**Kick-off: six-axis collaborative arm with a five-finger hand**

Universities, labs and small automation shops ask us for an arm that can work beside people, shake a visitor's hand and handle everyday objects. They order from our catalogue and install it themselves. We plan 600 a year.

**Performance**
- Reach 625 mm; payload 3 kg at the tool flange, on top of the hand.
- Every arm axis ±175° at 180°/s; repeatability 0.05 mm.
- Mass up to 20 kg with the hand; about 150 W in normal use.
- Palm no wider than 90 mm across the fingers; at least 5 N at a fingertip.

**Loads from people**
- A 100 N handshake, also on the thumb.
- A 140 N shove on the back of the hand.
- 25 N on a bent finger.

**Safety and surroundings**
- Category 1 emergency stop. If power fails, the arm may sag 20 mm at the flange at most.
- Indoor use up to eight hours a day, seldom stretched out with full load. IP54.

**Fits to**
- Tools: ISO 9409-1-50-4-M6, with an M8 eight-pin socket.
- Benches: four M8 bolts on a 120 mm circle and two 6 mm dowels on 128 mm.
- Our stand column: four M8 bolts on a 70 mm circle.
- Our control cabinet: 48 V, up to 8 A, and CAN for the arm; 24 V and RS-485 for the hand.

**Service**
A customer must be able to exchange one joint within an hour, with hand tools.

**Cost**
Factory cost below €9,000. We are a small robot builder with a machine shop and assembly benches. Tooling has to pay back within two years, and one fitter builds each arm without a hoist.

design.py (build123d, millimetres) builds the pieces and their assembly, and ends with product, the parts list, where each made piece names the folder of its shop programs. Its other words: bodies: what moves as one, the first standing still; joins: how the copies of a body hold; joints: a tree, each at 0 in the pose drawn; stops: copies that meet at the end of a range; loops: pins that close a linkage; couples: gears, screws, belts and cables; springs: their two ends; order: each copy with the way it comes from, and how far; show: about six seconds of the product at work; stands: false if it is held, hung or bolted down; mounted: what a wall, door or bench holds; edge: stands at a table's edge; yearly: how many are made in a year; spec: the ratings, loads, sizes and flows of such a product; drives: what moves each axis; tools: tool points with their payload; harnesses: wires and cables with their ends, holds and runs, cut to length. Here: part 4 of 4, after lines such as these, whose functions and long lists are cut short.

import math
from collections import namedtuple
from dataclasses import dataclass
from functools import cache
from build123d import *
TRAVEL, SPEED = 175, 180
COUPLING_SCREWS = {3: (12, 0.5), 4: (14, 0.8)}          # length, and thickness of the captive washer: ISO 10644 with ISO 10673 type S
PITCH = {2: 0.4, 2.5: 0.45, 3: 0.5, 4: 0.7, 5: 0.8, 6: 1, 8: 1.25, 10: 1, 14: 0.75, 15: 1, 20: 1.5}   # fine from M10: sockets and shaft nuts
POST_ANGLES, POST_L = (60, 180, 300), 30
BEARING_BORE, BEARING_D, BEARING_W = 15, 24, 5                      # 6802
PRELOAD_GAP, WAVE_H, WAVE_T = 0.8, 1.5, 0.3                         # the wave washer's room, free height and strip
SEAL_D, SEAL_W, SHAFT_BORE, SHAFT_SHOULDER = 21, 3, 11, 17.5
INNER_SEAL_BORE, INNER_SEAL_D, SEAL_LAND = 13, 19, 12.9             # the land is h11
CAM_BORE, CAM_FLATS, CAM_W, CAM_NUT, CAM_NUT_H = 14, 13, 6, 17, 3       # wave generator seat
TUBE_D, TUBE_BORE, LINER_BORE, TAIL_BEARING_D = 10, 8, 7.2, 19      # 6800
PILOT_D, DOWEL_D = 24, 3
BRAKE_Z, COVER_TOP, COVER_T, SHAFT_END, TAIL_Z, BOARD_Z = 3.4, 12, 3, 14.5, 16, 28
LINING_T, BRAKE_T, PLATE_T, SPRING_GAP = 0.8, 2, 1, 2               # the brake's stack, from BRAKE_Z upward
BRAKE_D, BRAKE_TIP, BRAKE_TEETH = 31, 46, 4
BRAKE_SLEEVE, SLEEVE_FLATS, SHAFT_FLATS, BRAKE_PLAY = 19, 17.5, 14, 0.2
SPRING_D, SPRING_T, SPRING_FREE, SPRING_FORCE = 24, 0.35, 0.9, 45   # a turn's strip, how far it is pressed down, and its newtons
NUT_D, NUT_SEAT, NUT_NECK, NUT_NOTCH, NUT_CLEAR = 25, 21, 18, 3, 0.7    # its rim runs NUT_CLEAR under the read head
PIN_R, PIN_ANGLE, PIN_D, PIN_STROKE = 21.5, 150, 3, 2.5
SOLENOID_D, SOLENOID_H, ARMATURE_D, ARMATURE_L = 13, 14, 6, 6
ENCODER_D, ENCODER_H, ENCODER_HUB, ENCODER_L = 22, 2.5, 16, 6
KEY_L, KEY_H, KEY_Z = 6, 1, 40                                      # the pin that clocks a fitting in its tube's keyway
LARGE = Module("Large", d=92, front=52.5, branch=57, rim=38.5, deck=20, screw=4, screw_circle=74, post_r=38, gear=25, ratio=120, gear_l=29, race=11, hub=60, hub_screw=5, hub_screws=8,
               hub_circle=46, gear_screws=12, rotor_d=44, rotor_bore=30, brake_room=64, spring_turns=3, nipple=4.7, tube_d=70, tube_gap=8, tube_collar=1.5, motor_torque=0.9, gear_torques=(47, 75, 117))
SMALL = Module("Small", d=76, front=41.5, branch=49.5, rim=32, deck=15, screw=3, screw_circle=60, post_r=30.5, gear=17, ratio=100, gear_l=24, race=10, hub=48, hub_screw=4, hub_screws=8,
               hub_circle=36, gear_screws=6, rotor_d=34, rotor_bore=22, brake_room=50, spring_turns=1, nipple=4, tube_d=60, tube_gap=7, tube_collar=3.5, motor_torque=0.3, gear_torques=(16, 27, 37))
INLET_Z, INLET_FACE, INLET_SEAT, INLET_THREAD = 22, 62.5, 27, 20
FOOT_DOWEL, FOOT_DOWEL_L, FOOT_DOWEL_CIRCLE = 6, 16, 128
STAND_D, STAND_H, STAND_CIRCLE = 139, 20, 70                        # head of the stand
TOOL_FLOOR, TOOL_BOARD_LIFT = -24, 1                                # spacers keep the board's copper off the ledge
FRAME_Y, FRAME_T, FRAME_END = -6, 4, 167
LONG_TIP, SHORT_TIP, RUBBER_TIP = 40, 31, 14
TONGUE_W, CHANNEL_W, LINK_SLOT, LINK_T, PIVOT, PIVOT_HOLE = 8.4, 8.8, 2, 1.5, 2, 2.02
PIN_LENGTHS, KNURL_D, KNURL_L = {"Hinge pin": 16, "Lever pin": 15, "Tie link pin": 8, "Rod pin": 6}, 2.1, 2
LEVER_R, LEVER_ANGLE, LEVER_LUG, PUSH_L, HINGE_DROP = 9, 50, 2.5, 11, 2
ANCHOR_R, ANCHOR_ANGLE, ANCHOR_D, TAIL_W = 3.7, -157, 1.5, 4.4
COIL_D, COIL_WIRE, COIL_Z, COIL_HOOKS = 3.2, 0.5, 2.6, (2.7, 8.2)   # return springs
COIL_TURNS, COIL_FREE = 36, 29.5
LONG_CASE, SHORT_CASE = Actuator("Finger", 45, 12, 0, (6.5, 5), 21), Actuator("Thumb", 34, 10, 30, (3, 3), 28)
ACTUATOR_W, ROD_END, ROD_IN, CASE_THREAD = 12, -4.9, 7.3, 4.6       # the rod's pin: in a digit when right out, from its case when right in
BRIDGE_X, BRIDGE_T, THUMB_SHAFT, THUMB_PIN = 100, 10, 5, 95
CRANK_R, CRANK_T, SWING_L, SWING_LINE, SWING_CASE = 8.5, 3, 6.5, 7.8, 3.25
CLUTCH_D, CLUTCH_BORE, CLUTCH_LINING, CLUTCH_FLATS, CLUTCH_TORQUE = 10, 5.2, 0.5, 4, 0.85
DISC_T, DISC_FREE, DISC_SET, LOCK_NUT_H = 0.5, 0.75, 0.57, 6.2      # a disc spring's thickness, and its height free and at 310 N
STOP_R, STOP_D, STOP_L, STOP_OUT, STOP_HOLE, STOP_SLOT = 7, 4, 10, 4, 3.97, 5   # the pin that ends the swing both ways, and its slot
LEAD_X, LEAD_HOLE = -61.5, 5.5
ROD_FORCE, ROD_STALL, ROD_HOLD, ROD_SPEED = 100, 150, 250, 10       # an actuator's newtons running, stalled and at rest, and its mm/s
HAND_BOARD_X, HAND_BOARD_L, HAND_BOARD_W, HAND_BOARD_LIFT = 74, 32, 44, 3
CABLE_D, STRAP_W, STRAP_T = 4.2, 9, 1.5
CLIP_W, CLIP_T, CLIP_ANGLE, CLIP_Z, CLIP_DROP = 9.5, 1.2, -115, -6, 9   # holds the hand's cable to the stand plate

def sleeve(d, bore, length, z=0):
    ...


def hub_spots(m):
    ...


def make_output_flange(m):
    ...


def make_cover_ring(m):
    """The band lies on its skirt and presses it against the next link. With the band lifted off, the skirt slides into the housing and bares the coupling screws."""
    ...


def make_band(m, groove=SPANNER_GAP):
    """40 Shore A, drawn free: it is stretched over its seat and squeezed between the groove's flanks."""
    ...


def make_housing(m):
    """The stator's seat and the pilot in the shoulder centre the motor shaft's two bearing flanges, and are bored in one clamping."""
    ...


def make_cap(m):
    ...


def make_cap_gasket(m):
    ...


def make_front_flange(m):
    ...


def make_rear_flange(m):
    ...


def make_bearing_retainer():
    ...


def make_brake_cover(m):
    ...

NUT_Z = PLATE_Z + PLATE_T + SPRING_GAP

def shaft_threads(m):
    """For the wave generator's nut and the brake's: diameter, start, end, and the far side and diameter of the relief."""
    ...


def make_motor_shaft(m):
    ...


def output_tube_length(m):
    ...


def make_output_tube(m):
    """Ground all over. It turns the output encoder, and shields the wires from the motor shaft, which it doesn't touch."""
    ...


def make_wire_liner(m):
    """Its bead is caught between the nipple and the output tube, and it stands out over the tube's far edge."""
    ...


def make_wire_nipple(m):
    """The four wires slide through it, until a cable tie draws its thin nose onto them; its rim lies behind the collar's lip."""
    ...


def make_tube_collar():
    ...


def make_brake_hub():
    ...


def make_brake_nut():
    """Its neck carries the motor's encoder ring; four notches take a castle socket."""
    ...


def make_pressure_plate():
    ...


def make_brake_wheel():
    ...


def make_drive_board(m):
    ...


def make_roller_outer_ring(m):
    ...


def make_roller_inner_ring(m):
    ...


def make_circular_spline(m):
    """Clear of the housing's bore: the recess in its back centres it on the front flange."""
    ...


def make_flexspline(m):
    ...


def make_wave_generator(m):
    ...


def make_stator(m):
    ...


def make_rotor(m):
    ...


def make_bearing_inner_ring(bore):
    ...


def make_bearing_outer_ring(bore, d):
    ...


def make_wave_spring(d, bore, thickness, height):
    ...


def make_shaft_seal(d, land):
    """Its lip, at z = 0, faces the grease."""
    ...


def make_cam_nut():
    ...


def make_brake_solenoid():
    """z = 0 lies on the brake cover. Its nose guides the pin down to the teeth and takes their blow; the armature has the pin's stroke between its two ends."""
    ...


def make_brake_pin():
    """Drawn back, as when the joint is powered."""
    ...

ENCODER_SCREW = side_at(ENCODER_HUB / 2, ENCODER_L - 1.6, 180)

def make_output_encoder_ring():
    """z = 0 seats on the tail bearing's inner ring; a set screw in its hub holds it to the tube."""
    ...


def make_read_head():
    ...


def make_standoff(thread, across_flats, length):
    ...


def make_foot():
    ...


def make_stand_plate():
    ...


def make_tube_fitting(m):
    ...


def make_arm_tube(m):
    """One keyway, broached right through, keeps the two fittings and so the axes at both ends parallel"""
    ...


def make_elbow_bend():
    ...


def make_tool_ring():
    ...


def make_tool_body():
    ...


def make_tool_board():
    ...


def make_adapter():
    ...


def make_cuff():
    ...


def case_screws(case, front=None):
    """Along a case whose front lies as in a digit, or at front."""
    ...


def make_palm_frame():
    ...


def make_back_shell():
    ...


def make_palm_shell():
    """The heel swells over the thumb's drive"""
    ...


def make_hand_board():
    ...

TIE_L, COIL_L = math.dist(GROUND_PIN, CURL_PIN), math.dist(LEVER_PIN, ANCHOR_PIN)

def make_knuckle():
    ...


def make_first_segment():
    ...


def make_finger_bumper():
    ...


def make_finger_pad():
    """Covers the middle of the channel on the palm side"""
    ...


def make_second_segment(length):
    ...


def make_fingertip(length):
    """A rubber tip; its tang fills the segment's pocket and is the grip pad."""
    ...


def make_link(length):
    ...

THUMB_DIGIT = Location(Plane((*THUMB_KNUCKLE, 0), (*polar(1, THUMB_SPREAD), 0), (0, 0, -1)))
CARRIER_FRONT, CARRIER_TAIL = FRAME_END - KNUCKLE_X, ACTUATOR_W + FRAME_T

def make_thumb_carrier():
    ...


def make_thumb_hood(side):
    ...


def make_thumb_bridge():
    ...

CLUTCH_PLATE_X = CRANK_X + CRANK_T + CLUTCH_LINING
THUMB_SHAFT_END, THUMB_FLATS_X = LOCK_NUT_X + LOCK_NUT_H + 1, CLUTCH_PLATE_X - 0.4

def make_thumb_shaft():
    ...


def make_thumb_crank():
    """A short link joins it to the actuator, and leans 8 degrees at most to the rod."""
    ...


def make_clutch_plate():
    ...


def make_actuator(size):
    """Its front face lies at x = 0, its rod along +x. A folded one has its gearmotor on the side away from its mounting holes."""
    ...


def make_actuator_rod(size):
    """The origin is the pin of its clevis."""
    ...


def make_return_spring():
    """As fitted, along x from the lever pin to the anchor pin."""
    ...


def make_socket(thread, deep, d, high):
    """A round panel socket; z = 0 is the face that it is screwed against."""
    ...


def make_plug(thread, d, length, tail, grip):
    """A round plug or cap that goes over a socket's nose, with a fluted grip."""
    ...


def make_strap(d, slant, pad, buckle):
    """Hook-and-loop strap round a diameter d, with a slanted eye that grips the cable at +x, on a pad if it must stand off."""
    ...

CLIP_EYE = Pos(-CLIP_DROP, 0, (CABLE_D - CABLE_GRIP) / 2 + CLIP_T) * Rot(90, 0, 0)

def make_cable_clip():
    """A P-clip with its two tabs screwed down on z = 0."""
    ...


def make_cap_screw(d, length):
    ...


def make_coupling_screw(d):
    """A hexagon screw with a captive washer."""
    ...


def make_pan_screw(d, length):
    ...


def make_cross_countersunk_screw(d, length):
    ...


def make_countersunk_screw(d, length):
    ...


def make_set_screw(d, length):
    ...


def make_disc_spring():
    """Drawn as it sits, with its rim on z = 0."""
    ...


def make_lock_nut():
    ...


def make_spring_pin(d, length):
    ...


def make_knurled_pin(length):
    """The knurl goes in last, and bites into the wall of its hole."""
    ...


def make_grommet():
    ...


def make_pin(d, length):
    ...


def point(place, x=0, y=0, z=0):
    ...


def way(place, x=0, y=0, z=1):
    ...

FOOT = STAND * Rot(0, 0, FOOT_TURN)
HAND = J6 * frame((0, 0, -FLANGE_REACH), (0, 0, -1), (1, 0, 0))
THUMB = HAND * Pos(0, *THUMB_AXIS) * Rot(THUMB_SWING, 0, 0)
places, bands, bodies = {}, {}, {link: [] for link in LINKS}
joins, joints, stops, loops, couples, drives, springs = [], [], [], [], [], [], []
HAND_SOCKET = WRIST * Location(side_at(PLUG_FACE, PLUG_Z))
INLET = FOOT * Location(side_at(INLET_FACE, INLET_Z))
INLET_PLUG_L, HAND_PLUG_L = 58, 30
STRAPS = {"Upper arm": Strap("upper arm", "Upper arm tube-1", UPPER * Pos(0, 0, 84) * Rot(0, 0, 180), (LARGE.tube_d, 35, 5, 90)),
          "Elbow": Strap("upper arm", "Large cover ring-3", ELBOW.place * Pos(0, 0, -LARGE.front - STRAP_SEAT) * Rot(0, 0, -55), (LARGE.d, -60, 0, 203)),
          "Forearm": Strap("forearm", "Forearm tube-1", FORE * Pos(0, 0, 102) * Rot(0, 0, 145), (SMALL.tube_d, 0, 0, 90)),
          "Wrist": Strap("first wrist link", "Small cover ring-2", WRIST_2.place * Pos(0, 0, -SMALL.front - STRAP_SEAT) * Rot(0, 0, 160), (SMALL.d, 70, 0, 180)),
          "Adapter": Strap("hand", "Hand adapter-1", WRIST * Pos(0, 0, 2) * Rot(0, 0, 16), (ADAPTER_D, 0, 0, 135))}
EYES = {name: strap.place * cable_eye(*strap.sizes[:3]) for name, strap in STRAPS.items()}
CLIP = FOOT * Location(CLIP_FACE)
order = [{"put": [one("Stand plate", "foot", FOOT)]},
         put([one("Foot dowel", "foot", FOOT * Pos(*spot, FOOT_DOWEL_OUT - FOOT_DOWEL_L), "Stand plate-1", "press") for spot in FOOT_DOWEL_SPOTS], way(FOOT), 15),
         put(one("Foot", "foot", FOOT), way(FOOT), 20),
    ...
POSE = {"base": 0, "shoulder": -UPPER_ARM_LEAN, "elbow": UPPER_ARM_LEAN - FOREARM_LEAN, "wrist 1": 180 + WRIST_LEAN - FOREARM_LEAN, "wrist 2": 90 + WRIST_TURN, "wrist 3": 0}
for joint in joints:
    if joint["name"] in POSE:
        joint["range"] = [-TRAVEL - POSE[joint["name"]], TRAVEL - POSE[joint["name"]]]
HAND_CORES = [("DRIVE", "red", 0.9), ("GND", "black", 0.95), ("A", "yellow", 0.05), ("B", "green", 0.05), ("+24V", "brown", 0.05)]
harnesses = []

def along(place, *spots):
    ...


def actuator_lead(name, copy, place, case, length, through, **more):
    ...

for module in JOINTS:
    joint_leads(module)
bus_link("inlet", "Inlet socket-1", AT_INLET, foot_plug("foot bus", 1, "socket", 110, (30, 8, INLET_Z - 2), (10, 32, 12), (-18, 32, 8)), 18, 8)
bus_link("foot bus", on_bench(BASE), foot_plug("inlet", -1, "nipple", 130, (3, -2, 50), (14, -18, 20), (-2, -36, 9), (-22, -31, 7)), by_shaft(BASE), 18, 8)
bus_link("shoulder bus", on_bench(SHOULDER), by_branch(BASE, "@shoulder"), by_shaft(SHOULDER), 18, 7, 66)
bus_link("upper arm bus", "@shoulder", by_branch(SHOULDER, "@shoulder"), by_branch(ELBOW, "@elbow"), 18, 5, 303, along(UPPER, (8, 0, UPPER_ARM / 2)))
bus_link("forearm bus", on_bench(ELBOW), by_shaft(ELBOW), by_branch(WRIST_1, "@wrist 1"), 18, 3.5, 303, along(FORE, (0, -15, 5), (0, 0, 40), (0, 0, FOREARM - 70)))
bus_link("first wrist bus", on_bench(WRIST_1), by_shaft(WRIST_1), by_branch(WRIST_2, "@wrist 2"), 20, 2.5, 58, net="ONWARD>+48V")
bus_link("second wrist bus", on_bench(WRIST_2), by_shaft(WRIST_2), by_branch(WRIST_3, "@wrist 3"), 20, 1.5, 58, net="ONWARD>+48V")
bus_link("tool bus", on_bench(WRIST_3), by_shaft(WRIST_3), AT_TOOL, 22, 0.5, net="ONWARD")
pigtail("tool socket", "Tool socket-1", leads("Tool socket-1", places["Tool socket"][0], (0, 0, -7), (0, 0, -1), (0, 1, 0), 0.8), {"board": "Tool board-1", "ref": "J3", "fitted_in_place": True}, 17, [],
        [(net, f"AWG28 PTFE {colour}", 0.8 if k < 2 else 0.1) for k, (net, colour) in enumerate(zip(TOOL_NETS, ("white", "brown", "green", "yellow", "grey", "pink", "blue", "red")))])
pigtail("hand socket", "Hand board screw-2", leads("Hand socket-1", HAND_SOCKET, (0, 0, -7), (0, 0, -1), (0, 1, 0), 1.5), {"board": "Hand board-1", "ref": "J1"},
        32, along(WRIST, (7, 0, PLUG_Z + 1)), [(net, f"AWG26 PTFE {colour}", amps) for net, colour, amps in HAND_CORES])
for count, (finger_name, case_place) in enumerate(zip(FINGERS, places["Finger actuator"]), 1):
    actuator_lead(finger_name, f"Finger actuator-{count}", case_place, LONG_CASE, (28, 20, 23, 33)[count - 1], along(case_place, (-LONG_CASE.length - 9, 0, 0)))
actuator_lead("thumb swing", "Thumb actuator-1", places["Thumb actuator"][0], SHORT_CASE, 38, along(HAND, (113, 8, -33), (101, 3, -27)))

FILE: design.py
actuator_lead("thumb", "Thumb actuator-2", places["Thumb actuator"][1], SHORT_CASE, 75,
              [*along(THUMB * THUMB_DIGIT, (LEAD_X, ACTUATOR_W - 1), (LEAD_X, CARRIER_TAIL + 2)), *along(HAND, (78, 7, 22), (79, 4.5, 15), (77, 12, 2), (72, 13, -7))], fitted_in_place=True)

harnesses += [
    {"name": "robot cable",
     "ends": {"plug": {"on": "Inlet socket-1", "drawn": "Inlet plug-1", "by": "M17 5", "at": point(INLET, z=2.5 + INLET_PLUG_L), "out": way(INLET)},
              "cabinet": {"by": "open", "at": point(FOOT, 100, -50, 4.5 - STAND_H), "out": way(FOOT, 1, 0.3, 0)}},
     "runs": [["plug", 125, *along(FOOT, (146, -6, 17), (155, -20, 4), (147, -35, -9), (128, -42, -15)), "cabinet"]],
     "cables": [{"kind": "3x1.5 + 2x0.34 robot cable", "d": 8, "from": "plug", "to": "cabinet",
                 "cores": [["+48V", "1", "1", "red", 8], ["GND", "2", "2", "black", 8], ["CANH", "3", "3", "white 0.34 mm2", 0.05], ["CANL", "4", "4", "blue 0.34 mm2", 0.05],
                           ["PE", "5", "5", "green-yellow", 0]]}]},
    # From the first strap it hangs in a loop with the slack for base and shoulder, beside the stand's column, and ends in a clip on the stand plate
    {"name": "hand cable",
     "ends": {"plug": {"on": "Hand socket-1", "drawn": "Hand plug-1", "by": "push-pull 5", "at": point(HAND_SOCKET, z=2.5 + HAND_PLUG_L), "out": way(HAND_SOCKET)},
              "cabinet": {"by": "open", "at": point(CLIP * CLIP_EYE, z=-30), "out": way(CLIP * CLIP_EYE)}},
     "holds": {"clip": {"by": "Cable clip-1", "at": point(CLIP * CLIP_EYE), "along": way(CLIP * CLIP_EYE)},
               **{name.lower(): {"by": f"{name} strap-1", "at": point(eye), "along": way(eye)} for name, eye in EYES.items()}},
     # The loops at elbow and wrist have the slack for each axis's whole range
     "runs": [["cabinet", 30, "clip",
               680, [88, 0, -5], [120, -35, -45], [80, -105, -85], [0, -135, -60], [-37, -135, 25], [-45, -135, 100], [-55, -128, 180], [-42, -121, 228], "upper arm",
               195, [-4, -121, 305], [-2, -120, 357], [30, -95, 388], "elbow",
               280, [35, -35, 440], [40, 15, 435], [85, 50, 440], [135, 20, 480], "forearm",
               440, [218, 0, 553], [290, 5, 600], [338, 3, 596], [361, -25, 555], [359, -100, 538], [347, -150, 527], [322, -163, 517], "wrist",
               400, [255, -160, 492], [236, -175, 471], [250, -180, 437], [300, -175, 412], [360, -152, 416], "adapter",
               150, [425, -160, 408], [438, -162, 379], [440, -182, 363], [433, -207, 385], "plug"]],
     "cables": [{"kind": "5x0.14 robot cable", "d": CABLE_D, "from": "cabinet", "to": "plug",
                 "cores": [[net, str(k), str(k), *core] for k, (net, *core) in enumerate(HAND_CORES, 1)]}]}]


# ================================================================ the list of pieces
# Screws in metal and the shaft nuts are set with medium thread locker; socket screws of alloy steel are class 12.9. Glue between metals is retaining compound, or epoxy in the arm tubes.
def made(name, material, finish, **more):
    return {name: {"folder": name.lower().replace(" ", "_"), "material": material, "finish": finish, **more}}


def thread(male, d, start, end):
    return {"male": male, "d": d, "pitch": PITCH[d], "from": list(start), "to": list(end)}


def standoff_threads(d, length):
    return [thread(True, d, (0, 0, 0), (0, 0, -2 * d)), thread(False, d, (0, 0, length), (0, 0, length - 3 * d))]


def actuator_pieces(case):
    build, wide = ("gearmotor beside its", 2 * ACTUATOR_W) if case.motor else ("gearmotor behind its", ACTUATOR_W)
    unit = (f"linear servo actuator with position sensor, {build} self-locking lead screw, {ACTUATOR_W} x {wide} x {case.length}, stroke {case.stroke}, "
            f"{ROD_FORCE} N, {ROD_STALL} N stalled, holds {ROD_HOLD} N at rest, {ROD_SPEED} mm/s, 8 V 0.6 A")
    holes = [thread(False, 2, (x, -ACTUATOR_W / 2, 0), (x, CASE_THREAD - ACTUATOR_W / 2, 0)) for x in case_screws(case, 0)]
    return {f"{case.name} actuator": {"bought": unit, "finish": "dark grey paint", "material": "aluminium", "grams": case.grams, "threads": holes},
            f"{case.name} actuator rod": {"bought": unit, "finish": "steel", "material": "steel", "grams": 3}}


ORANGE, BLACK, BLACK_PLASTIC, WHITE, WHITE_PLASTIC = "#f08020 paint", "#1b1b1d paint", "#1c1c1e plastic", "#ecebe6 paint", "#f4f4f2 plastic"
ALUMINIUM, TEMPERED, STAINLESS, ANODISED = "aluminium 6061-T6", "alloy steel 42CrMo4", "stainless steel 304", "#19191b anodised"

SOLENOID = f"pull solenoid {SOLENOID_D} x {SOLENOID_H} with guided brake pin and 1 N spring, stroke {PIN_STROKE}, holds on 12 V 1.5 W, pulls in with 2 N on 48 V for 0.1 s"


def module_pieces(m, grams):
    size = m.name
    life, lasting, peak = m.gear_torques
    motor = f"frameless servo motor {m.stator} x {m.stack[1] - m.stack[0]}, 48 V {m.amps} A, {m.motor_torque} N m and three times that at peak, {SPEED * m.ratio // 6 + 200} rpm"
    gear = f"short-cup strain wave reducer size {m.gear}, {m.ratio}:1, hollow, with crossed roller bearing, {life} N m at 2000 rpm, {lasting} N m mean at most, {peak} N m peak"   # flanges to the maker's drawing
    hub = [thread(False, m.hub_screw, (x, y, -2), (x, y, 9)) for x, y in hub_spots(m)]
    nuts = [thread(True, d, (0, 0, start), (0, 0, end)) for d, start, end, *_ in shaft_threads(m)]
    spring = f"wave spring {SPRING_D} x {BRAKE_SLEEVE + 0.5}, {m.spring_turns} x {SPRING_T} nested, free height {SPRING_GAP + SPRING_FREE}, {m.spring_turns * SPRING_FORCE} N at {SPRING_GAP}"
    length, washer = COUPLING_SCREWS[m.screw]

    def unit(part, name, finish="steel", **more):
        return {f"{size} {part}": {"bought": name, "finish": finish, "material": "steel", "grams": grams[part], **more}}

    return {**made(f"{size} housing", "aluminium A380", ORANGE), **made(f"{size} cap", "PC-ABS V0", BLACK_PLASTIC), **made(f"{size} cap gasket", "foam", "black rubber"),
            **made(f"{size} output flange", "aluminium 7075-T6", ANODISED), **made(f"{size} cover ring", "acetal (POM)", BLACK_PLASTIC),
            **made(f"{size} band", "rubber NBR", "black rubber"), **made(f"{size} front flange", ALUMINIUM, "aluminium"), **made(f"{size} rear flange", ALUMINIUM, "aluminium"),
            **made(f"{size} brake cover", ALUMINIUM, "aluminium"), **made(f"{size} motor shaft", TEMPERED, "steel", threads=nuts),
            **made(f"{size} output tube", STAINLESS, "stainless steel"), **made(f"{size} drive board", "FR4", "green plastic"), **made(f"{size} tube fitting", ALUMINIUM, ORANGE),
            **unit("circular spline", gear), **unit("flexspline", gear), **unit("wave generator", gear), **unit("roller outer ring", gear, "blackened steel"),
            **unit("roller inner ring", gear, "blackened steel", threads=hub), **unit("stator", motor, "copper"), **unit("rotor", motor),
            f"{size} wire liner": {"bought": f"beaded PTFE liner, bore {LINER_BORE}, for a tube of {TUBE_BORE} x {output_tube_length(m):g}", "finish": "white plastic", "material": "PTFE", "grams": 2},
            f"{size} wire nipple": {"bought": f"strain relief sleeve for a cable tie, bore {m.nipple}, for a hole of {TUBE_BORE}", "finish": "black rubber", "material": "rubber NBR", "grams": 0.2},
            f"{size} reducer screw": {"bought": f"ISO4762 M3x{m.gear_l + 11}"}, f"{size} hub screw": {"bought": f"ISO4762 M{m.hub_screw}x16", "finish": "blackened steel"},
            f"{size} brake spring": {"bought": spring, "finish": "stainless steel", "material": "stainless spring steel 301", "grams": round(0.4 * m.spring_turns, 1)},
            f"{size} coupling screw": {"bought": f"hexagon screw M{m.screw} x {length} 8.8 with captive washer {2 * m.screw} x {washer}, ISO 10644", "finish": "blackened steel", "material": "steel",
                                       "grams": grams["coupling screw"], "threads": [thread(True, m.screw, (0, 0, -2), (0, 0, washer - length))]}}


pieces = {
    **module_pieces(LARGE, {"circular spline": 255, "flexspline": 38, "wave generator": 120, "roller outer ring": 238, "roller inner ring": 252, "stator": 460, "rotor": 130, "coupling screw": 2.3}),
    **module_pieces(SMALL, {"circular spline": 189, "flexspline": 16, "wave generator": 52, "roller outer ring": 147, "roller inner ring": 139, "stator": 195, "rotor": 50, "coupling screw": 1}),
    **made("Stand plate", ALUMINIUM, "#8b8a88 paint"), **made("Foot", "aluminium A356", BLACK), **made("Elbow bend", "aluminium A356", ORANGE),
    **made("Upper arm tube", ALUMINIUM, ORANGE), **made("Forearm tube", ALUMINIUM, ORANGE), **made("Upper arm band", "rubber NBR", "black rubber"), **made("Forearm band", "rubber NBR", "black rubber"),
    **made("Tube collar", ALUMINIUM, "aluminium"), **made("Brake hub", TEMPERED, "steel"), **made("Brake wheel", "spring steel", "blackened steel"),
    **made("Brake pressure plate", STAINLESS, "stainless steel"), **made("Bearing retainer", STAINLESS, "stainless steel"),
    **made("Brake nut", TEMPERED, "steel", threads=[thread(False, BEARING_BORE, (0, 0, NUT_Z), (0, 0, SHAFT_END))]),
    **made("Tool ring", ALUMINIUM, ANODISED), **made("Tool body", ALUMINIUM, ANODISED), **made("Tool board", "FR4", "green plastic"),
    **made("Hand adapter", ALUMINIUM, ANODISED), **made("Cuff", ALUMINIUM, WHITE), **made("Palm frame", ALUMINIUM, "aluminium"),
    **made("Back shell", "PC-ABS", BLACK_PLASTIC), **made("Palm shell", "PC-ABS", BLACK_PLASTIC), **made("Hand board", "FR4", "green plastic"),
    **made("Knuckle", "aluminium 7075-T6", WHITE), **made("First segment", "PA6-GF30", WHITE_PLASTIC),
    **made("Long second segment", "PA6-GF30", WHITE_PLASTIC), **made("Short second segment", "PA6-GF30", WHITE_PLASTIC),
    **made("Long fingertip", "rubber NBR", "black rubber"), **made("Short fingertip", "rubber NBR", "black rubber"),
    **made("Finger bumper", "rubber NBR", "black rubber"), **made("Finger pad", "rubber NBR", "black rubber"),
    **made("Tie link", TEMPERED, "blackened steel"), **made("Push link", TEMPERED, "blackened steel"), **made("Swing link", TEMPERED, "blackened steel"),
    **made("Thumb carrier", "aluminium 7075-T6", ANODISED), **made("Thumb hood", "PC-ABS", BLACK_PLASTIC), **made("Thumb hood lid", "PC-ABS", BLACK_PLASTIC),
    **made("Thumb bridge", ALUMINIUM, ANODISED), **made("Thumb shaft", TEMPERED, "blackened steel", threads=[thread(True, THUMB_SHAFT, (0, 0, THUMB_SHAFT_END), (0, 0, CLUTCH_PLATE_X + PLATE_T))]),
    **made("Thumb crank", TEMPERED, "blackened steel"), **made("Clutch plate", STAINLESS, "stainless steel"),
    **actuator_pieces(LONG_CASE), **actuator_pieces(SHORT_CASE),
    "Return spring": {"bought": f"extension spring {COIL_WIRE} x {COIL_D}, {COIL_TURNS} coils, one long hook, free length {COIL_FREE} between its pins, 0.9 N/mm, 2 N initial tension", "finish": "zinc steel",
                      "material": "spring steel", "grams": 0.5},
    "Bearing inner ring": {"bought": "BEARING 6802"}, "Bearing outer ring": {"bought": "BEARING 6802"},
    "Tail bearing inner ring": {"bought": "BEARING 6800"}, "Tail bearing outer ring": {"bought": "BEARING 6800"},
    "Wave washer": {"bought": f"wave spring washer for a {BEARING_D} mm bearing seat, 23.7 x 20 x {WAVE_T}, three waves, free height {WAVE_H}, 28 N at {PRELOAD_GAP}", "finish": "blackened steel", "material": "spring steel", "grams": 0.3, "flexible": True},
    "Shaft seal": {"bought": "radial shaft seal 15 x 21 x 3 NBR", "finish": "black rubber", "material": "rubber NBR", "grams": 1.5},
    "Inner seal": {"bought": "radial shaft seal 13 x 19 x 3 NBR", "finish": "black rubber", "material": "rubber NBR", "grams": 1.2},
    "Cam nut": {"bought": f"thin hexagon nut M{CAM_BORE} x {PITCH[CAM_BORE]}, {CAM_NUT} across flats, {CAM_NUT_H} high", "finish": "steel", "material": "steel", "grams": 2,
                "threads": [thread(False, CAM_BORE, (0, 0, 0), (0, 0, CAM_NUT_H))]},
    "Brake lining": {"bought": f"organic friction washer for torque limiters, {BRAKE_D} x {BRAKE_SLEEVE + BRAKE_PLAY} x {LINING_T}, friction 0.35", "finish": "#5a4632 plastic", "material": "phenolic laminate", "grams": 0.7},
    "Brake solenoid": {"bought": SOLENOID, "finish": "zinc steel", "material": "steel", "grams": 12, "threads": [thread(True, 6, (0, 0, 0), (0, 0, -COVER_T))]},
    "Brake pin": {"bought": SOLENOID, "finish": "steel", "material": "steel", "grams": 1.8},
    # The joint is positioned by the motor's encoder; the output's tells which turn the motor is on, and watches the gear
    "Motor encoder ring": {"bought": f"magnetic encoder ring {ENCODER_D} x {NUT_NECK}, absolute, 17 bit", "finish": "dark grey plastic", "material": "steel", "grams": 2},
    "Output encoder ring": {"bought": f"magnetic encoder ring {ENCODER_D} x {TUBE_D} on a set-screw hub, absolute, 17 bit", "finish": "dark grey plastic", "material": "steel", "grams": 8,
                            "threads": [thread(False, 2, ENCODER_SCREW.origin, ENCODER_SCREW.offset((TUBE_D - ENCODER_HUB) / 2).origin)]},
    "Encoder read head": {"bought": "twin magnetic encoder read head, SPI, 3.3 V 0.1 W", "finish": "black plastic", "material": "PBT-GF30", "grams": 2},
    "Cap standoff": {"bought": f"hexagon standoff M3 x {POST_L}, male and female", "finish": "nickel", "material": "brass", "grams": 6, "threads": standoff_threads(3, POST_L)},
    "Board spacer": {"bought": f"hexagon standoff M2.5 x {BOARD_Z - COVER_TOP}, male and female", "finish": "nickel", "material": "brass", "grams": 2.2, "threads": standoff_threads(2.5, BOARD_Z - COVER_TOP)},
    "Hand board spacer": {"bought": "nylon spacer 4 x 2.2 x 3", "finish": "white plastic", "material": "PA6", "grams": 0.1},
    "Tool board spacer": {"bought": f"nylon spacer 5 x 2.2 x {TOOL_BOARD_LIFT}", "finish": "white plastic", "material": "PA6", "grams": 0.02},
    "Inlet socket": {"bought": "M17 panel socket with leads, 4 pins and an earth pin bonded to its shell, 60 V 14 A", "finish": "nickel", "material": "brass", "grams": 35, "threads": [thread(True, INLET_THREAD, (0, 0, 0), (0, 0, -9))]},
    "Inlet plug": {"bought": "M17 cable plug, 4 pins and earth, 60 V 14 A", "finish": "nickel", "material": "brass", "grams": 60},
    "Tool socket": {"bought": "M8 panel socket, 8 pins, with leads", "finish": "nickel", "material": "brass", "grams": 6, "threads": [thread(True, 10, (0, 0, 0), (0, 0, -7))]},
    "Tool socket cap": {"bought": "knurled cap for M8 socket", "finish": "aluminium", "material": "aluminium", "grams": 2},
    "Hand socket": {"bought": "push-pull panel socket with leads, 5 pins, 5 A", "finish": "chrome", "material": "brass", "grams": 8, "threads": [thread(True, 10, (0, 0, 0), (0, 0, -7))]},
    "Hand plug": {"bought": "push-pull cable plug, 5 pins, 5 A", "finish": "chrome", "material": "brass", "grams": 12},
    "Cable clip": {"bought": f"nylon P-clip for a cable of {CABLE_D}, {CLIP_W} wide, for M4", "finish": "black plastic", "material": "PA6", "grams": 0.5},
    **{f"{name} strap": {"bought": f"hook-and-loop cable strap {STRAP_W} x {4 * strap.sizes[0]} with buckle and eye", "finish": "black fabric", "material": "fabric", "grams": 4}
       for name, strap in STRAPS.items()},
    **{name: {"bought": f"hardened hinge pin {PIVOT} x {length}, knurled at one end", "finish": "stainless steel", "material": "stainless steel 420", "grams": round(0.025 * length, 1)}
       for name, length in PIN_LENGTHS.items()},
    "Thumb pin": {"bought": f"slotted spring pin ISO 8752 {PIVOT} x {ACTUATOR_W}", "finish": "blackened steel", "material": "spring steel", "grams": 0.2},
    "Thumb stop pin": {"bought": f"hardened dowel pin ISO 8734 {STOP_D} x {STOP_L}", "finish": "steel", "material": "bearing steel 100Cr6", "grams": 1},
    "Clutch lining": {"bought": f"friction washer for torque limiters, {CLUTCH_D} x {CLUTCH_BORE} x {CLUTCH_LINING}, friction 0.35", "finish": "#5a4632 plastic", "material": "phenolic laminate", "grams": 0.05},
    "Clutch spring": {"bought": f"disc spring DIN 2093 A {CLUTCH_D}, {CLUTCH_D} x {CLUTCH_BORE} x {DISC_T}, free height {DISC_FREE}", "finish": "blackened steel", "material": "spring steel", "grams": 0.2},
    "Thumb grommet": {"bought": f"sleeve grommet, bore 3.5, for a {LEAD_HOLE} hole", "finish": "black rubber", "material": "rubber NBR", "grams": 0.1},
    "Cap screw": {"bought": "socket cap sealing screw M3 x 8 with an O-ring under its head", "finish": "stainless steel", "material": "steel", "grams": 0.8, "threads": [thread(True, 3, (0, 0, 0), (0, 0, -8))]},
    "Tool ring screw": {"bought": "cross recessed countersunk screw M2.5 x 12 A2-70, ISO 7046", "finish": "stainless steel", "material": "stainless steel 304", "grams": 0.5,
                        "threads": [thread(True, 2.5, (0, 0, -1.4), (0, 0, -12))]},
    "Position screw": {"bought": "ISO4762 M3x8", "finish": "blackened steel"},
    "Foot bolt": {"bought": "ISO4762 M8x25", "finish": "stainless steel"}, "Cuff screw": {"bought": "ISO10642 M3x10", "finish": "stainless steel"},
    **{name: {"bought": size} for name, size in {
        "Cover screw": "ISO4762 M2.5x20", "Board screw": "ISO7045 M2.5x6", "Collar screw": "ISO7045 M2x6", "Front flange screw": "ISO10642 M2.5x8",
        "Encoder set screw": "ISO4026 M2x3", "Key pin": f"ISO2338 {DOWEL_D}x{KEY_L}", "Foot dowel": f"ISO2338 {FOOT_DOWEL}x{FOOT_DOWEL_L}",
        "Retainer screw": "ISO10642 M2x8", "Read head screw": "ISO4762 M2x6", "Flange dowel": "ISO2338 3x10", "Tool board screw": "ISO7045 M2x6",
        "Adapter screw": "ISO4762 M6x16", "Adapter dowel": "ISO2338 6x12", "Frame screw": "ISO7045 M3x10", "Hand board screw": "ISO7045 M2x8", "Root screw": "ISO4762 M4x10", "Clutch nut": "ISO7040 M5", "Clip screw": "ISO7045 M4x10",
        "Knuckle screw": "ISO7045 M2x8", "Actuator screw": "ISO7045 M2x8", "Swing actuator screw": "ISO7045 M2x14", "Hood screw": "ISO7045 M2x6", "Palm shell screw": "ISO7045 M2x6",
        "Back shell screw": "TAPPING 2.2x9.5", "Knuckle pin": "ISO2338 2x8", "Anchor pin": f"ISO2338 {ANCHOR_D}x8"}.items()}}


def placed(name, piece):
    return [place * piece for place in places[name]]


if __name__ == "__main__":
    assembly = Compound(children=[
        *placed("Stand plate", make_stand_plate()),  # Stand plate
        *placed("Foot", make_foot()),  # Foot
        *placed("Large housing", make_housing(LARGE)),  # Large housing
        *placed("Large cap", make_cap(LARGE)),  # Large cap
        *placed("Large cap gasket", make_cap_gasket(LARGE)),  # Large cap gasket
        *placed("Large output flange", make_output_flange(LARGE)),  # Large output flange
        *placed("Large cover ring", make_cover_ring(LARGE)),  # Large cover ring
        *placed("Large band", make_band(LARGE)),  # Large band
        *placed("Large front flange", make_front_flange(LARGE)),  # Large front flange
        *placed("Large rear flange", make_rear_flange(LARGE)),  # Large rear flange
        *placed("Large brake cover", make_brake_cover(LARGE)),  # Large brake cover
        *placed("Large motor shaft", make_motor_shaft(LARGE)),  # Large motor shaft
        *placed("Large output tube", make_output_tube(LARGE)),  # Large output tube
        *placed("Large drive board", make_drive_board(LARGE)),  # Large drive board
        *placed("Large tube fitting", make_tube_fitting(LARGE)),  # Large tube fitting
        *placed("Large circular spline", make_circular_spline(LARGE)),  # Large circular spline
        *placed("Large flexspline", make_flexspline(LARGE)),  # Large flexspline
        *placed("Large wave generator", make_wave_generator(LARGE)),  # Large wave generator
        *placed("Large roller outer ring", make_roller_outer_ring(LARGE)),  # Large roller outer ring
        *placed("Large roller inner ring", make_roller_inner_ring(LARGE)),  # Large roller inner ring
        *placed("Large stator", make_stator(LARGE)),  # Large stator
        *placed("Large rotor", make_rotor(LARGE)),  # Large rotor
        *placed("Large wire liner", make_wire_liner(LARGE)),  # Large wire liner
        *placed("Large wire nipple", make_wire_nipple(LARGE)),  # Large wire nipple
        *placed("Large reducer screw", make_cap_screw(3, LARGE.gear_l + 11)),  # Large reducer screw
        *placed("Large hub screw", make_cap_screw(LARGE.hub_screw, 16)),  # Large hub screw
        *placed("Large coupling screw", make_coupling_screw(LARGE.screw)),  # Large coupling screw
        *placed("Large brake spring", make_wave_spring(SPRING_D, BRAKE_SLEEVE + 0.5, LARGE.spring_turns * SPRING_T, SPRING_GAP)),  # Large brake spring
        *placed("Small housing", make_housing(SMALL)),  # Small housing
        *placed("Small cap", make_cap(SMALL)),  # Small cap
        *placed("Small cap gasket", make_cap_gasket(SMALL)),  # Small cap gasket
        *placed("Small output flange", make_output_flange(SMALL)),  # Small output flange
        *placed("Small cover ring", make_cover_ring(SMALL)),  # Small cover ring
        *placed("Small band", make_band(SMALL)),  # Small band
        *placed("Small front flange", make_front_flange(SMALL)),  # Small front flange
        *placed("Small rear flange", make_rear_flange(SMALL)),  # Small rear flange
        *placed("Small brake cover", make_brake_cover(SMALL)),  # Small brake cover
        *placed("Small motor shaft", make_motor_shaft(SMALL)),  # Small motor shaft
        *placed("Small output tube", make_output_tube(SMALL)),  # Small output tube
        *placed("Small drive board", make_drive_board(SMALL)),  # Small drive board
        *placed("Small tube fitting", make_tube_fitting(SMALL)),  # Small tube fitting
        *placed("Small circular spline", make_circular_spline(SMALL)),  # Small circular spline
        *placed("Small flexspline", make_flexspline(SMALL)),  # Small flexspline
        *placed("Small wave generator", make_wave_generator(SMALL)),  # Small wave generator
        *placed("Small roller outer ring", make_roller_outer_ring(SMALL)),  # Small roller outer ring
        *placed("Small roller inner ring", make_roller_inner_ring(SMALL)),  # Small roller inner ring
        *placed("Small stator", make_stator(SMALL)),  # Small stator
        *placed("Small rotor", make_rotor(SMALL)),  # Small rotor
        *placed("Small wire liner", make_wire_liner(SMALL)),  # Small wire liner
        *placed("Small wire nipple", make_wire_nipple(SMALL)),  # Small wire nipple
        *placed("Small reducer screw", make_cap_screw(3, SMALL.gear_l + 11)),  # Small reducer screw
        *placed("Small hub screw", make_cap_screw(SMALL.hub_screw, 16)),  # Small hub screw
        *placed("Small coupling screw", make_coupling_screw(SMALL.screw)),  # Small coupling screw
        *placed("Small brake spring", make_wave_spring(SPRING_D, BRAKE_SLEEVE + 0.5, SMALL.spring_turns * SPRING_T, SPRING_GAP)),  # Small brake spring
        *placed("Upper arm tube", make_arm_tube(LARGE)),  # Upper arm tube
        *placed("Upper arm band", make_band(LARGE, LARGE.tube_gap)),  # Upper arm band
        *placed("Forearm band", make_band(SMALL, SMALL.tube_gap)),  # Forearm band

        *placed("Elbow bend", make_elbow_bend()),  # Elbow bend
        *placed("Forearm tube", make_arm_tube(SMALL)),  # Forearm tube
        *placed("Tube collar", make_tube_collar()),  # Tube collar
        *placed("Brake hub", make_brake_hub()),  # Brake hub
        *placed("Brake wheel", make_brake_wheel()),  # Brake wheel
        *placed("Brake pressure plate", make_pressure_plate()),  # Brake pressure plate
        *placed("Brake nut", make_brake_nut()),  # Brake nut
        *placed("Bearing retainer", make_bearing_retainer()),  # Bearing retainer
        *placed("Tool ring", make_tool_ring()),  # Tool ring
        *placed("Tool body", make_tool_body()),  # Tool body
        *placed("Tool board", make_tool_board()),  # Tool board
        *placed("Hand adapter", make_adapter()),  # Hand adapter
        *placed("Cuff", make_cuff()),  # Cuff
        *placed("Palm frame", make_palm_frame()),  # Palm frame
        *placed("Back shell", make_back_shell()),  # Back shell
        *placed("Palm shell", make_palm_shell()),  # Palm shell
        *placed("Hand board", make_hand_board()),  # Hand board
        *placed("Knuckle", make_knuckle()),  # Knuckle
        *placed("First segment", make_first_segment()),  # First segment
        *placed("Long second segment", make_second_segment(LONG_TIP)),  # Long second segment
        *placed("Short second segment", make_second_segment(SHORT_TIP)),  # Short second segment
        *placed("Long fingertip", make_fingertip(LONG_TIP)),  # Long fingertip
        *placed("Short fingertip", make_fingertip(SHORT_TIP)),  # Short fingertip
        *placed("Finger bumper", make_finger_bumper()),  # Finger bumper
        *placed("Finger pad", make_finger_pad()),  # Finger pad
        *placed("Tie link", make_link(TIE_L)),  # Tie link
        *placed("Push link", make_link(PUSH_L)),  # Push link
        *placed("Swing link", make_link(SWING_L)),  # Swing link
        *placed("Thumb carrier", make_thumb_carrier()),  # Thumb carrier
        *placed("Thumb hood", make_thumb_hood(1)),  # Thumb hood
        *placed("Thumb hood lid", make_thumb_hood(-1)),  # Thumb hood lid
        *placed("Thumb bridge", make_thumb_bridge()),  # Thumb bridge
        *placed("Thumb shaft", make_thumb_shaft()),  # Thumb shaft
        *placed("Thumb crank", make_thumb_crank()),  # Thumb crank
        *placed("Clutch plate", make_clutch_plate()),  # Clutch plate
        *placed("Clutch lining", sleeve(CLUTCH_D, CLUTCH_BORE, CLUTCH_LINING)),  # Clutch lining
        *placed("Clutch spring", make_disc_spring()),  # Clutch spring
        *placed("Clutch nut", make_lock_nut()),  # Clutch nut
        *placed("Thumb stop pin", make_pin(STOP_D, STOP_L)),  # Thumb stop pin
        *placed("Finger actuator", make_actuator(LONG_CASE)),  # Finger actuator
        *placed("Finger actuator rod", make_actuator_rod(LONG_CASE)),  # Finger actuator rod
        *placed("Thumb actuator", make_actuator(SHORT_CASE)),  # Thumb actuator
        *placed("Thumb actuator rod", make_actuator_rod(SHORT_CASE)),  # Thumb actuator rod
        *placed("Return spring", make_return_spring()),  # Return spring
        *placed("Bearing inner ring", make_bearing_inner_ring(BEARING_BORE)),  # Bearing inner ring
        *placed("Bearing outer ring", make_bearing_outer_ring(BEARING_BORE, BEARING_D)),  # Bearing outer ring
        *placed("Tail bearing inner ring", make_bearing_inner_ring(TUBE_D)),  # Tail bearing inner ring
        *placed("Tail bearing outer ring", make_bearing_outer_ring(TUBE_D, TAIL_BEARING_D)),  # Tail bearing outer ring
        *placed("Shaft seal", make_shaft_seal(SEAL_D, BEARING_BORE)),  # Shaft seal
        *placed("Inner seal", make_shaft_seal(INNER_SEAL_D, SEAL_LAND)),  # Inner seal
        *placed("Wave washer", make_wave_spring(BEARING_D - 0.3, SEAL_D - 1, WAVE_T, PRELOAD_GAP)),  # Wave washer
        *placed("Cam nut", make_cam_nut()),  # Cam nut
        *placed("Brake lining", sleeve(BRAKE_D, BRAKE_SLEEVE + BRAKE_PLAY, LINING_T)),  # Brake lining
        *placed("Brake solenoid", make_brake_solenoid()),  # Brake solenoid
        *placed("Brake pin", make_brake_pin()),  # Brake pin
        *placed("Motor encoder ring", sleeve(ENCODER_D, NUT_NECK, ENCODER_H)),  # Motor encoder ring
        *placed("Output encoder ring", make_output_encoder_ring()),  # Output encoder ring
        *placed("Encoder set screw", make_set_screw(2, 3)),  # Encoder set screw
        *placed("Encoder read head", make_read_head()),  # Encoder read head
        *placed("Cap standoff", make_standoff(3, 5.5, POST_L)),  # Cap standoff
        *placed("Board spacer", make_standoff(2.5, 4.5, BOARD_Z - COVER_TOP)),  # Board spacer
        *placed("Hand board spacer", sleeve(4, 2.2, HAND_BOARD_LIFT)),  # Hand board spacer
        *placed("Tool board spacer", sleeve(5, 2.2, TOOL_BOARD_LIFT)),  # Tool board spacer
        *placed("Inlet socket", make_socket(INLET_THREAD, 9, 24, 14)),  # Inlet socket
        *placed("Inlet plug", make_plug(INLET_THREAD, 21, INLET_PLUG_L, 12, 12)),  # Inlet plug
        *placed("Tool socket", make_socket(10, 7, 12, 7)),  # Tool socket
        *placed("Tool socket cap", make_plug(10, 11, 9, 0, 5)),  # Tool socket cap
        *placed("Hand socket", make_socket(10, 7, 14, 5)),  # Hand socket
        *placed("Hand plug", make_plug(10, 10.5, HAND_PLUG_L, 7, 3)),  # Hand plug
        *placed("Upper arm strap", make_strap(*STRAPS["Upper arm"].sizes)),  # Upper arm strap
        *placed("Elbow strap", make_strap(*STRAPS["Elbow"].sizes)),  # Elbow strap
        *placed("Forearm strap", make_strap(*STRAPS["Forearm"].sizes)),  # Forearm strap
        *placed("Wrist strap", make_strap(*STRAPS["Wrist"].sizes)),  # Wrist strap
        *placed("Adapter strap", make_strap(*STRAPS["Adapter"].sizes)),  # Adapter strap
        *placed("Cable clip", make_cable_clip()),  # Cable clip
        *placed("Clip screw", make_pan_screw(4, 10)),  # Clip screw
        *placed("Foot bolt", make_cap_screw(8, 25)),  # Foot bolt
        *placed("Position screw", make_cap_screw(3, 8)),  # Position screw
        *placed("Cap screw", make_cap_screw(3, 8)),  # Cap screw
        *placed("Cover screw", make_cap_screw(2.5, 20)),  # Cover screw
        *placed("Board screw", make_pan_screw(2.5, 6)),  # Board screw
        *placed("Collar screw", make_pan_screw(2, 6)),  # Collar screw
        *placed("Retainer screw", make_countersunk_screw(2, 8)),  # Retainer screw
        *placed("Front flange screw", make_countersunk_screw(2.5, 8)),  # Front flange screw
        *placed("Read head screw", make_cap_screw(2, 6)),  # Read head screw
        *placed("Flange dowel", make_pin(DOWEL_D, 10)),  # Flange dowel
        *placed("Key pin", make_pin(DOWEL_D, KEY_L)),  # Key pin
        *placed("Foot dowel", make_pin(FOOT_DOWEL, FOOT_DOWEL_L)),  # Foot dowel
        *placed("Tool ring screw", make_cross_countersunk_screw(2.5, 12)),  # Tool ring screw
        *placed("Tool board screw", make_pan_screw(2, 6)),  # Tool board screw
        *placed("Adapter screw", make_cap_screw(6, 16)),  # Adapter screw
        *placed("Adapter dowel", make_pin(6, 12)),  # Adapter dowel
        *placed("Cuff screw", make_countersunk_screw(3, 10)),  # Cuff screw
        *placed("Frame screw", make_pan_screw(3, 10)),  # Frame screw
        *placed("Root screw", make_cap_screw(4, 10)),  # Root screw
        *placed("Hand board screw", make_pan_screw(2, 8)),  # Hand board screw
        *placed("Knuckle screw", make_pan_screw(2, 8)),  # Knuckle screw
        *placed("Actuator screw", make_pan_screw(2, 8)),  # Actuator screw
        *placed("Swing actuator screw", make_pan_screw(2, 14)),  # Swing actuator screw
        *placed("Hood screw", make_pan_screw(2, 6)),  # Hood screw
        *placed("Palm shell screw", make_pan_screw(2, 6)),  # Palm shell screw
        *placed("Back shell screw", make_pan_screw(2.2, 9.5)),  # Back shell screw
        *placed("Thumb pin", make_spring_pin(PIVOT, ACTUATOR_W)),  # Thumb pin
        *placed("Thumb grommet", make_grommet()),  # Thumb grommet
        *placed("Hinge pin", make_knurled_pin(PIN_LENGTHS["Hinge pin"])),  # Hinge pin
        *placed("Lever pin", make_knurled_pin(PIN_LENGTHS["Lever pin"])),  # Lever pin
        *placed("Tie link pin", make_knurled_pin(PIN_LENGTHS["Tie link pin"])),  # Tie link pin
        *placed("Knuckle pin", make_pin(PIVOT, 8)),  # Knuckle pin
        *placed("Rod pin", make_knurled_pin(PIN_LENGTHS["Rod pin"])),  # Rod pin
        *placed("Anchor pin", make_pin(ANCHOR_D, 8)),  # Anchor pin
    ])

GRIP = {"index": 50, "middle": 55, "ring": 60, "little": 65, "thumb": 20}

product = {
    "name": "Six-axis collaborative arm with five-finger hand",
    "yearly": 600,
    "pieces": pieces, "bodies": bodies, "joins": joins, "joints": joints, "stops": stops, "loops": loops, "couples": couples, "drives": drives, "springs": springs,
    "harnesses": harnesses, "order": order,
    "tools": [{"on": "Tool body-1", "at": point(HAND), "payload_kg": 3}],
    "stands": False, "mounted": ["Stand plate-1"], "edge": [0, -1, STAND_D / 2],     # the plate heads a column, beside which the hand's cable hangs
    "show": [{"move": {"base": 45, "shoulder": 30, "elbow": -35, "wrist 1": -5, "wrist 2": -30, "wrist 3": 80, "thumb swing": 45}, "seconds": 1.2},
             {"move": {"base": -15, "shoulder": -15, "elbow": 0, "wrist 1": -15, "wrist 2": 10, "wrist 3": 0, "thumb swing": 20}, "seconds": 1.3},
             {"move": {**GRIP, "thumb swing": 10}, "seconds": 0.8},
             {"move": {"elbow": -16, "wrist 1": -24}, "seconds": 0.4}, {"move": {"elbow": 4, "wrist 1": -16}, "seconds": 0.4},
             {"move": {"elbow": -16, "wrist 1": -24}, "seconds": 0.4}, {"move": {"elbow": 0, "wrist 1": -15}, "seconds": 0.4},
             {"move": dict.fromkeys(GRIP, 0), "seconds": 0.8},
             {"move": {**dict.fromkeys(POSE, 0), "thumb swing": 0}, "seconds": 1}],
    "spec": {"grams": 17000, "volts": 48, "watts": 150,             # the arm's 15.5 kg, and estimates of 0.8 kg for hand and adapter and 0.7 kg for the stand plate
             "loads": [{"joint": "shoulder", "newton_metres": LARGE.peak}, {"joint": "wrist 1", "newton_metres": SMALL.peak},
                       {"on": "Palm frame-1", "newtons": 100, "way": [0, 0, -1], "at": point(HAND, 130, FRAME_Y)},         # a firm handshake
                       {"on": "Palm frame-1", "newtons": 140, "way": way(HAND, 0, 1, 0), "at": point(HAND, FRAME_END, FRAME_Y)},      # a shove on the back of the hand
                       {"on": "Thumb carrier-1", "newtons": 100, "way": [0, 0, -1], "at": point(THUMB * THUMB_DIGIT, CARRIER_FRONT)},    # the handshake on the thumb, against its stop
                       {"on": "Long second segment-1", "newtons": 25, "way": way(HAND, 0, -1, 0)}],
             "mates": [["Tool body-1", "PCD 50"], ["Foot-1", "PCD 120"]]},
}
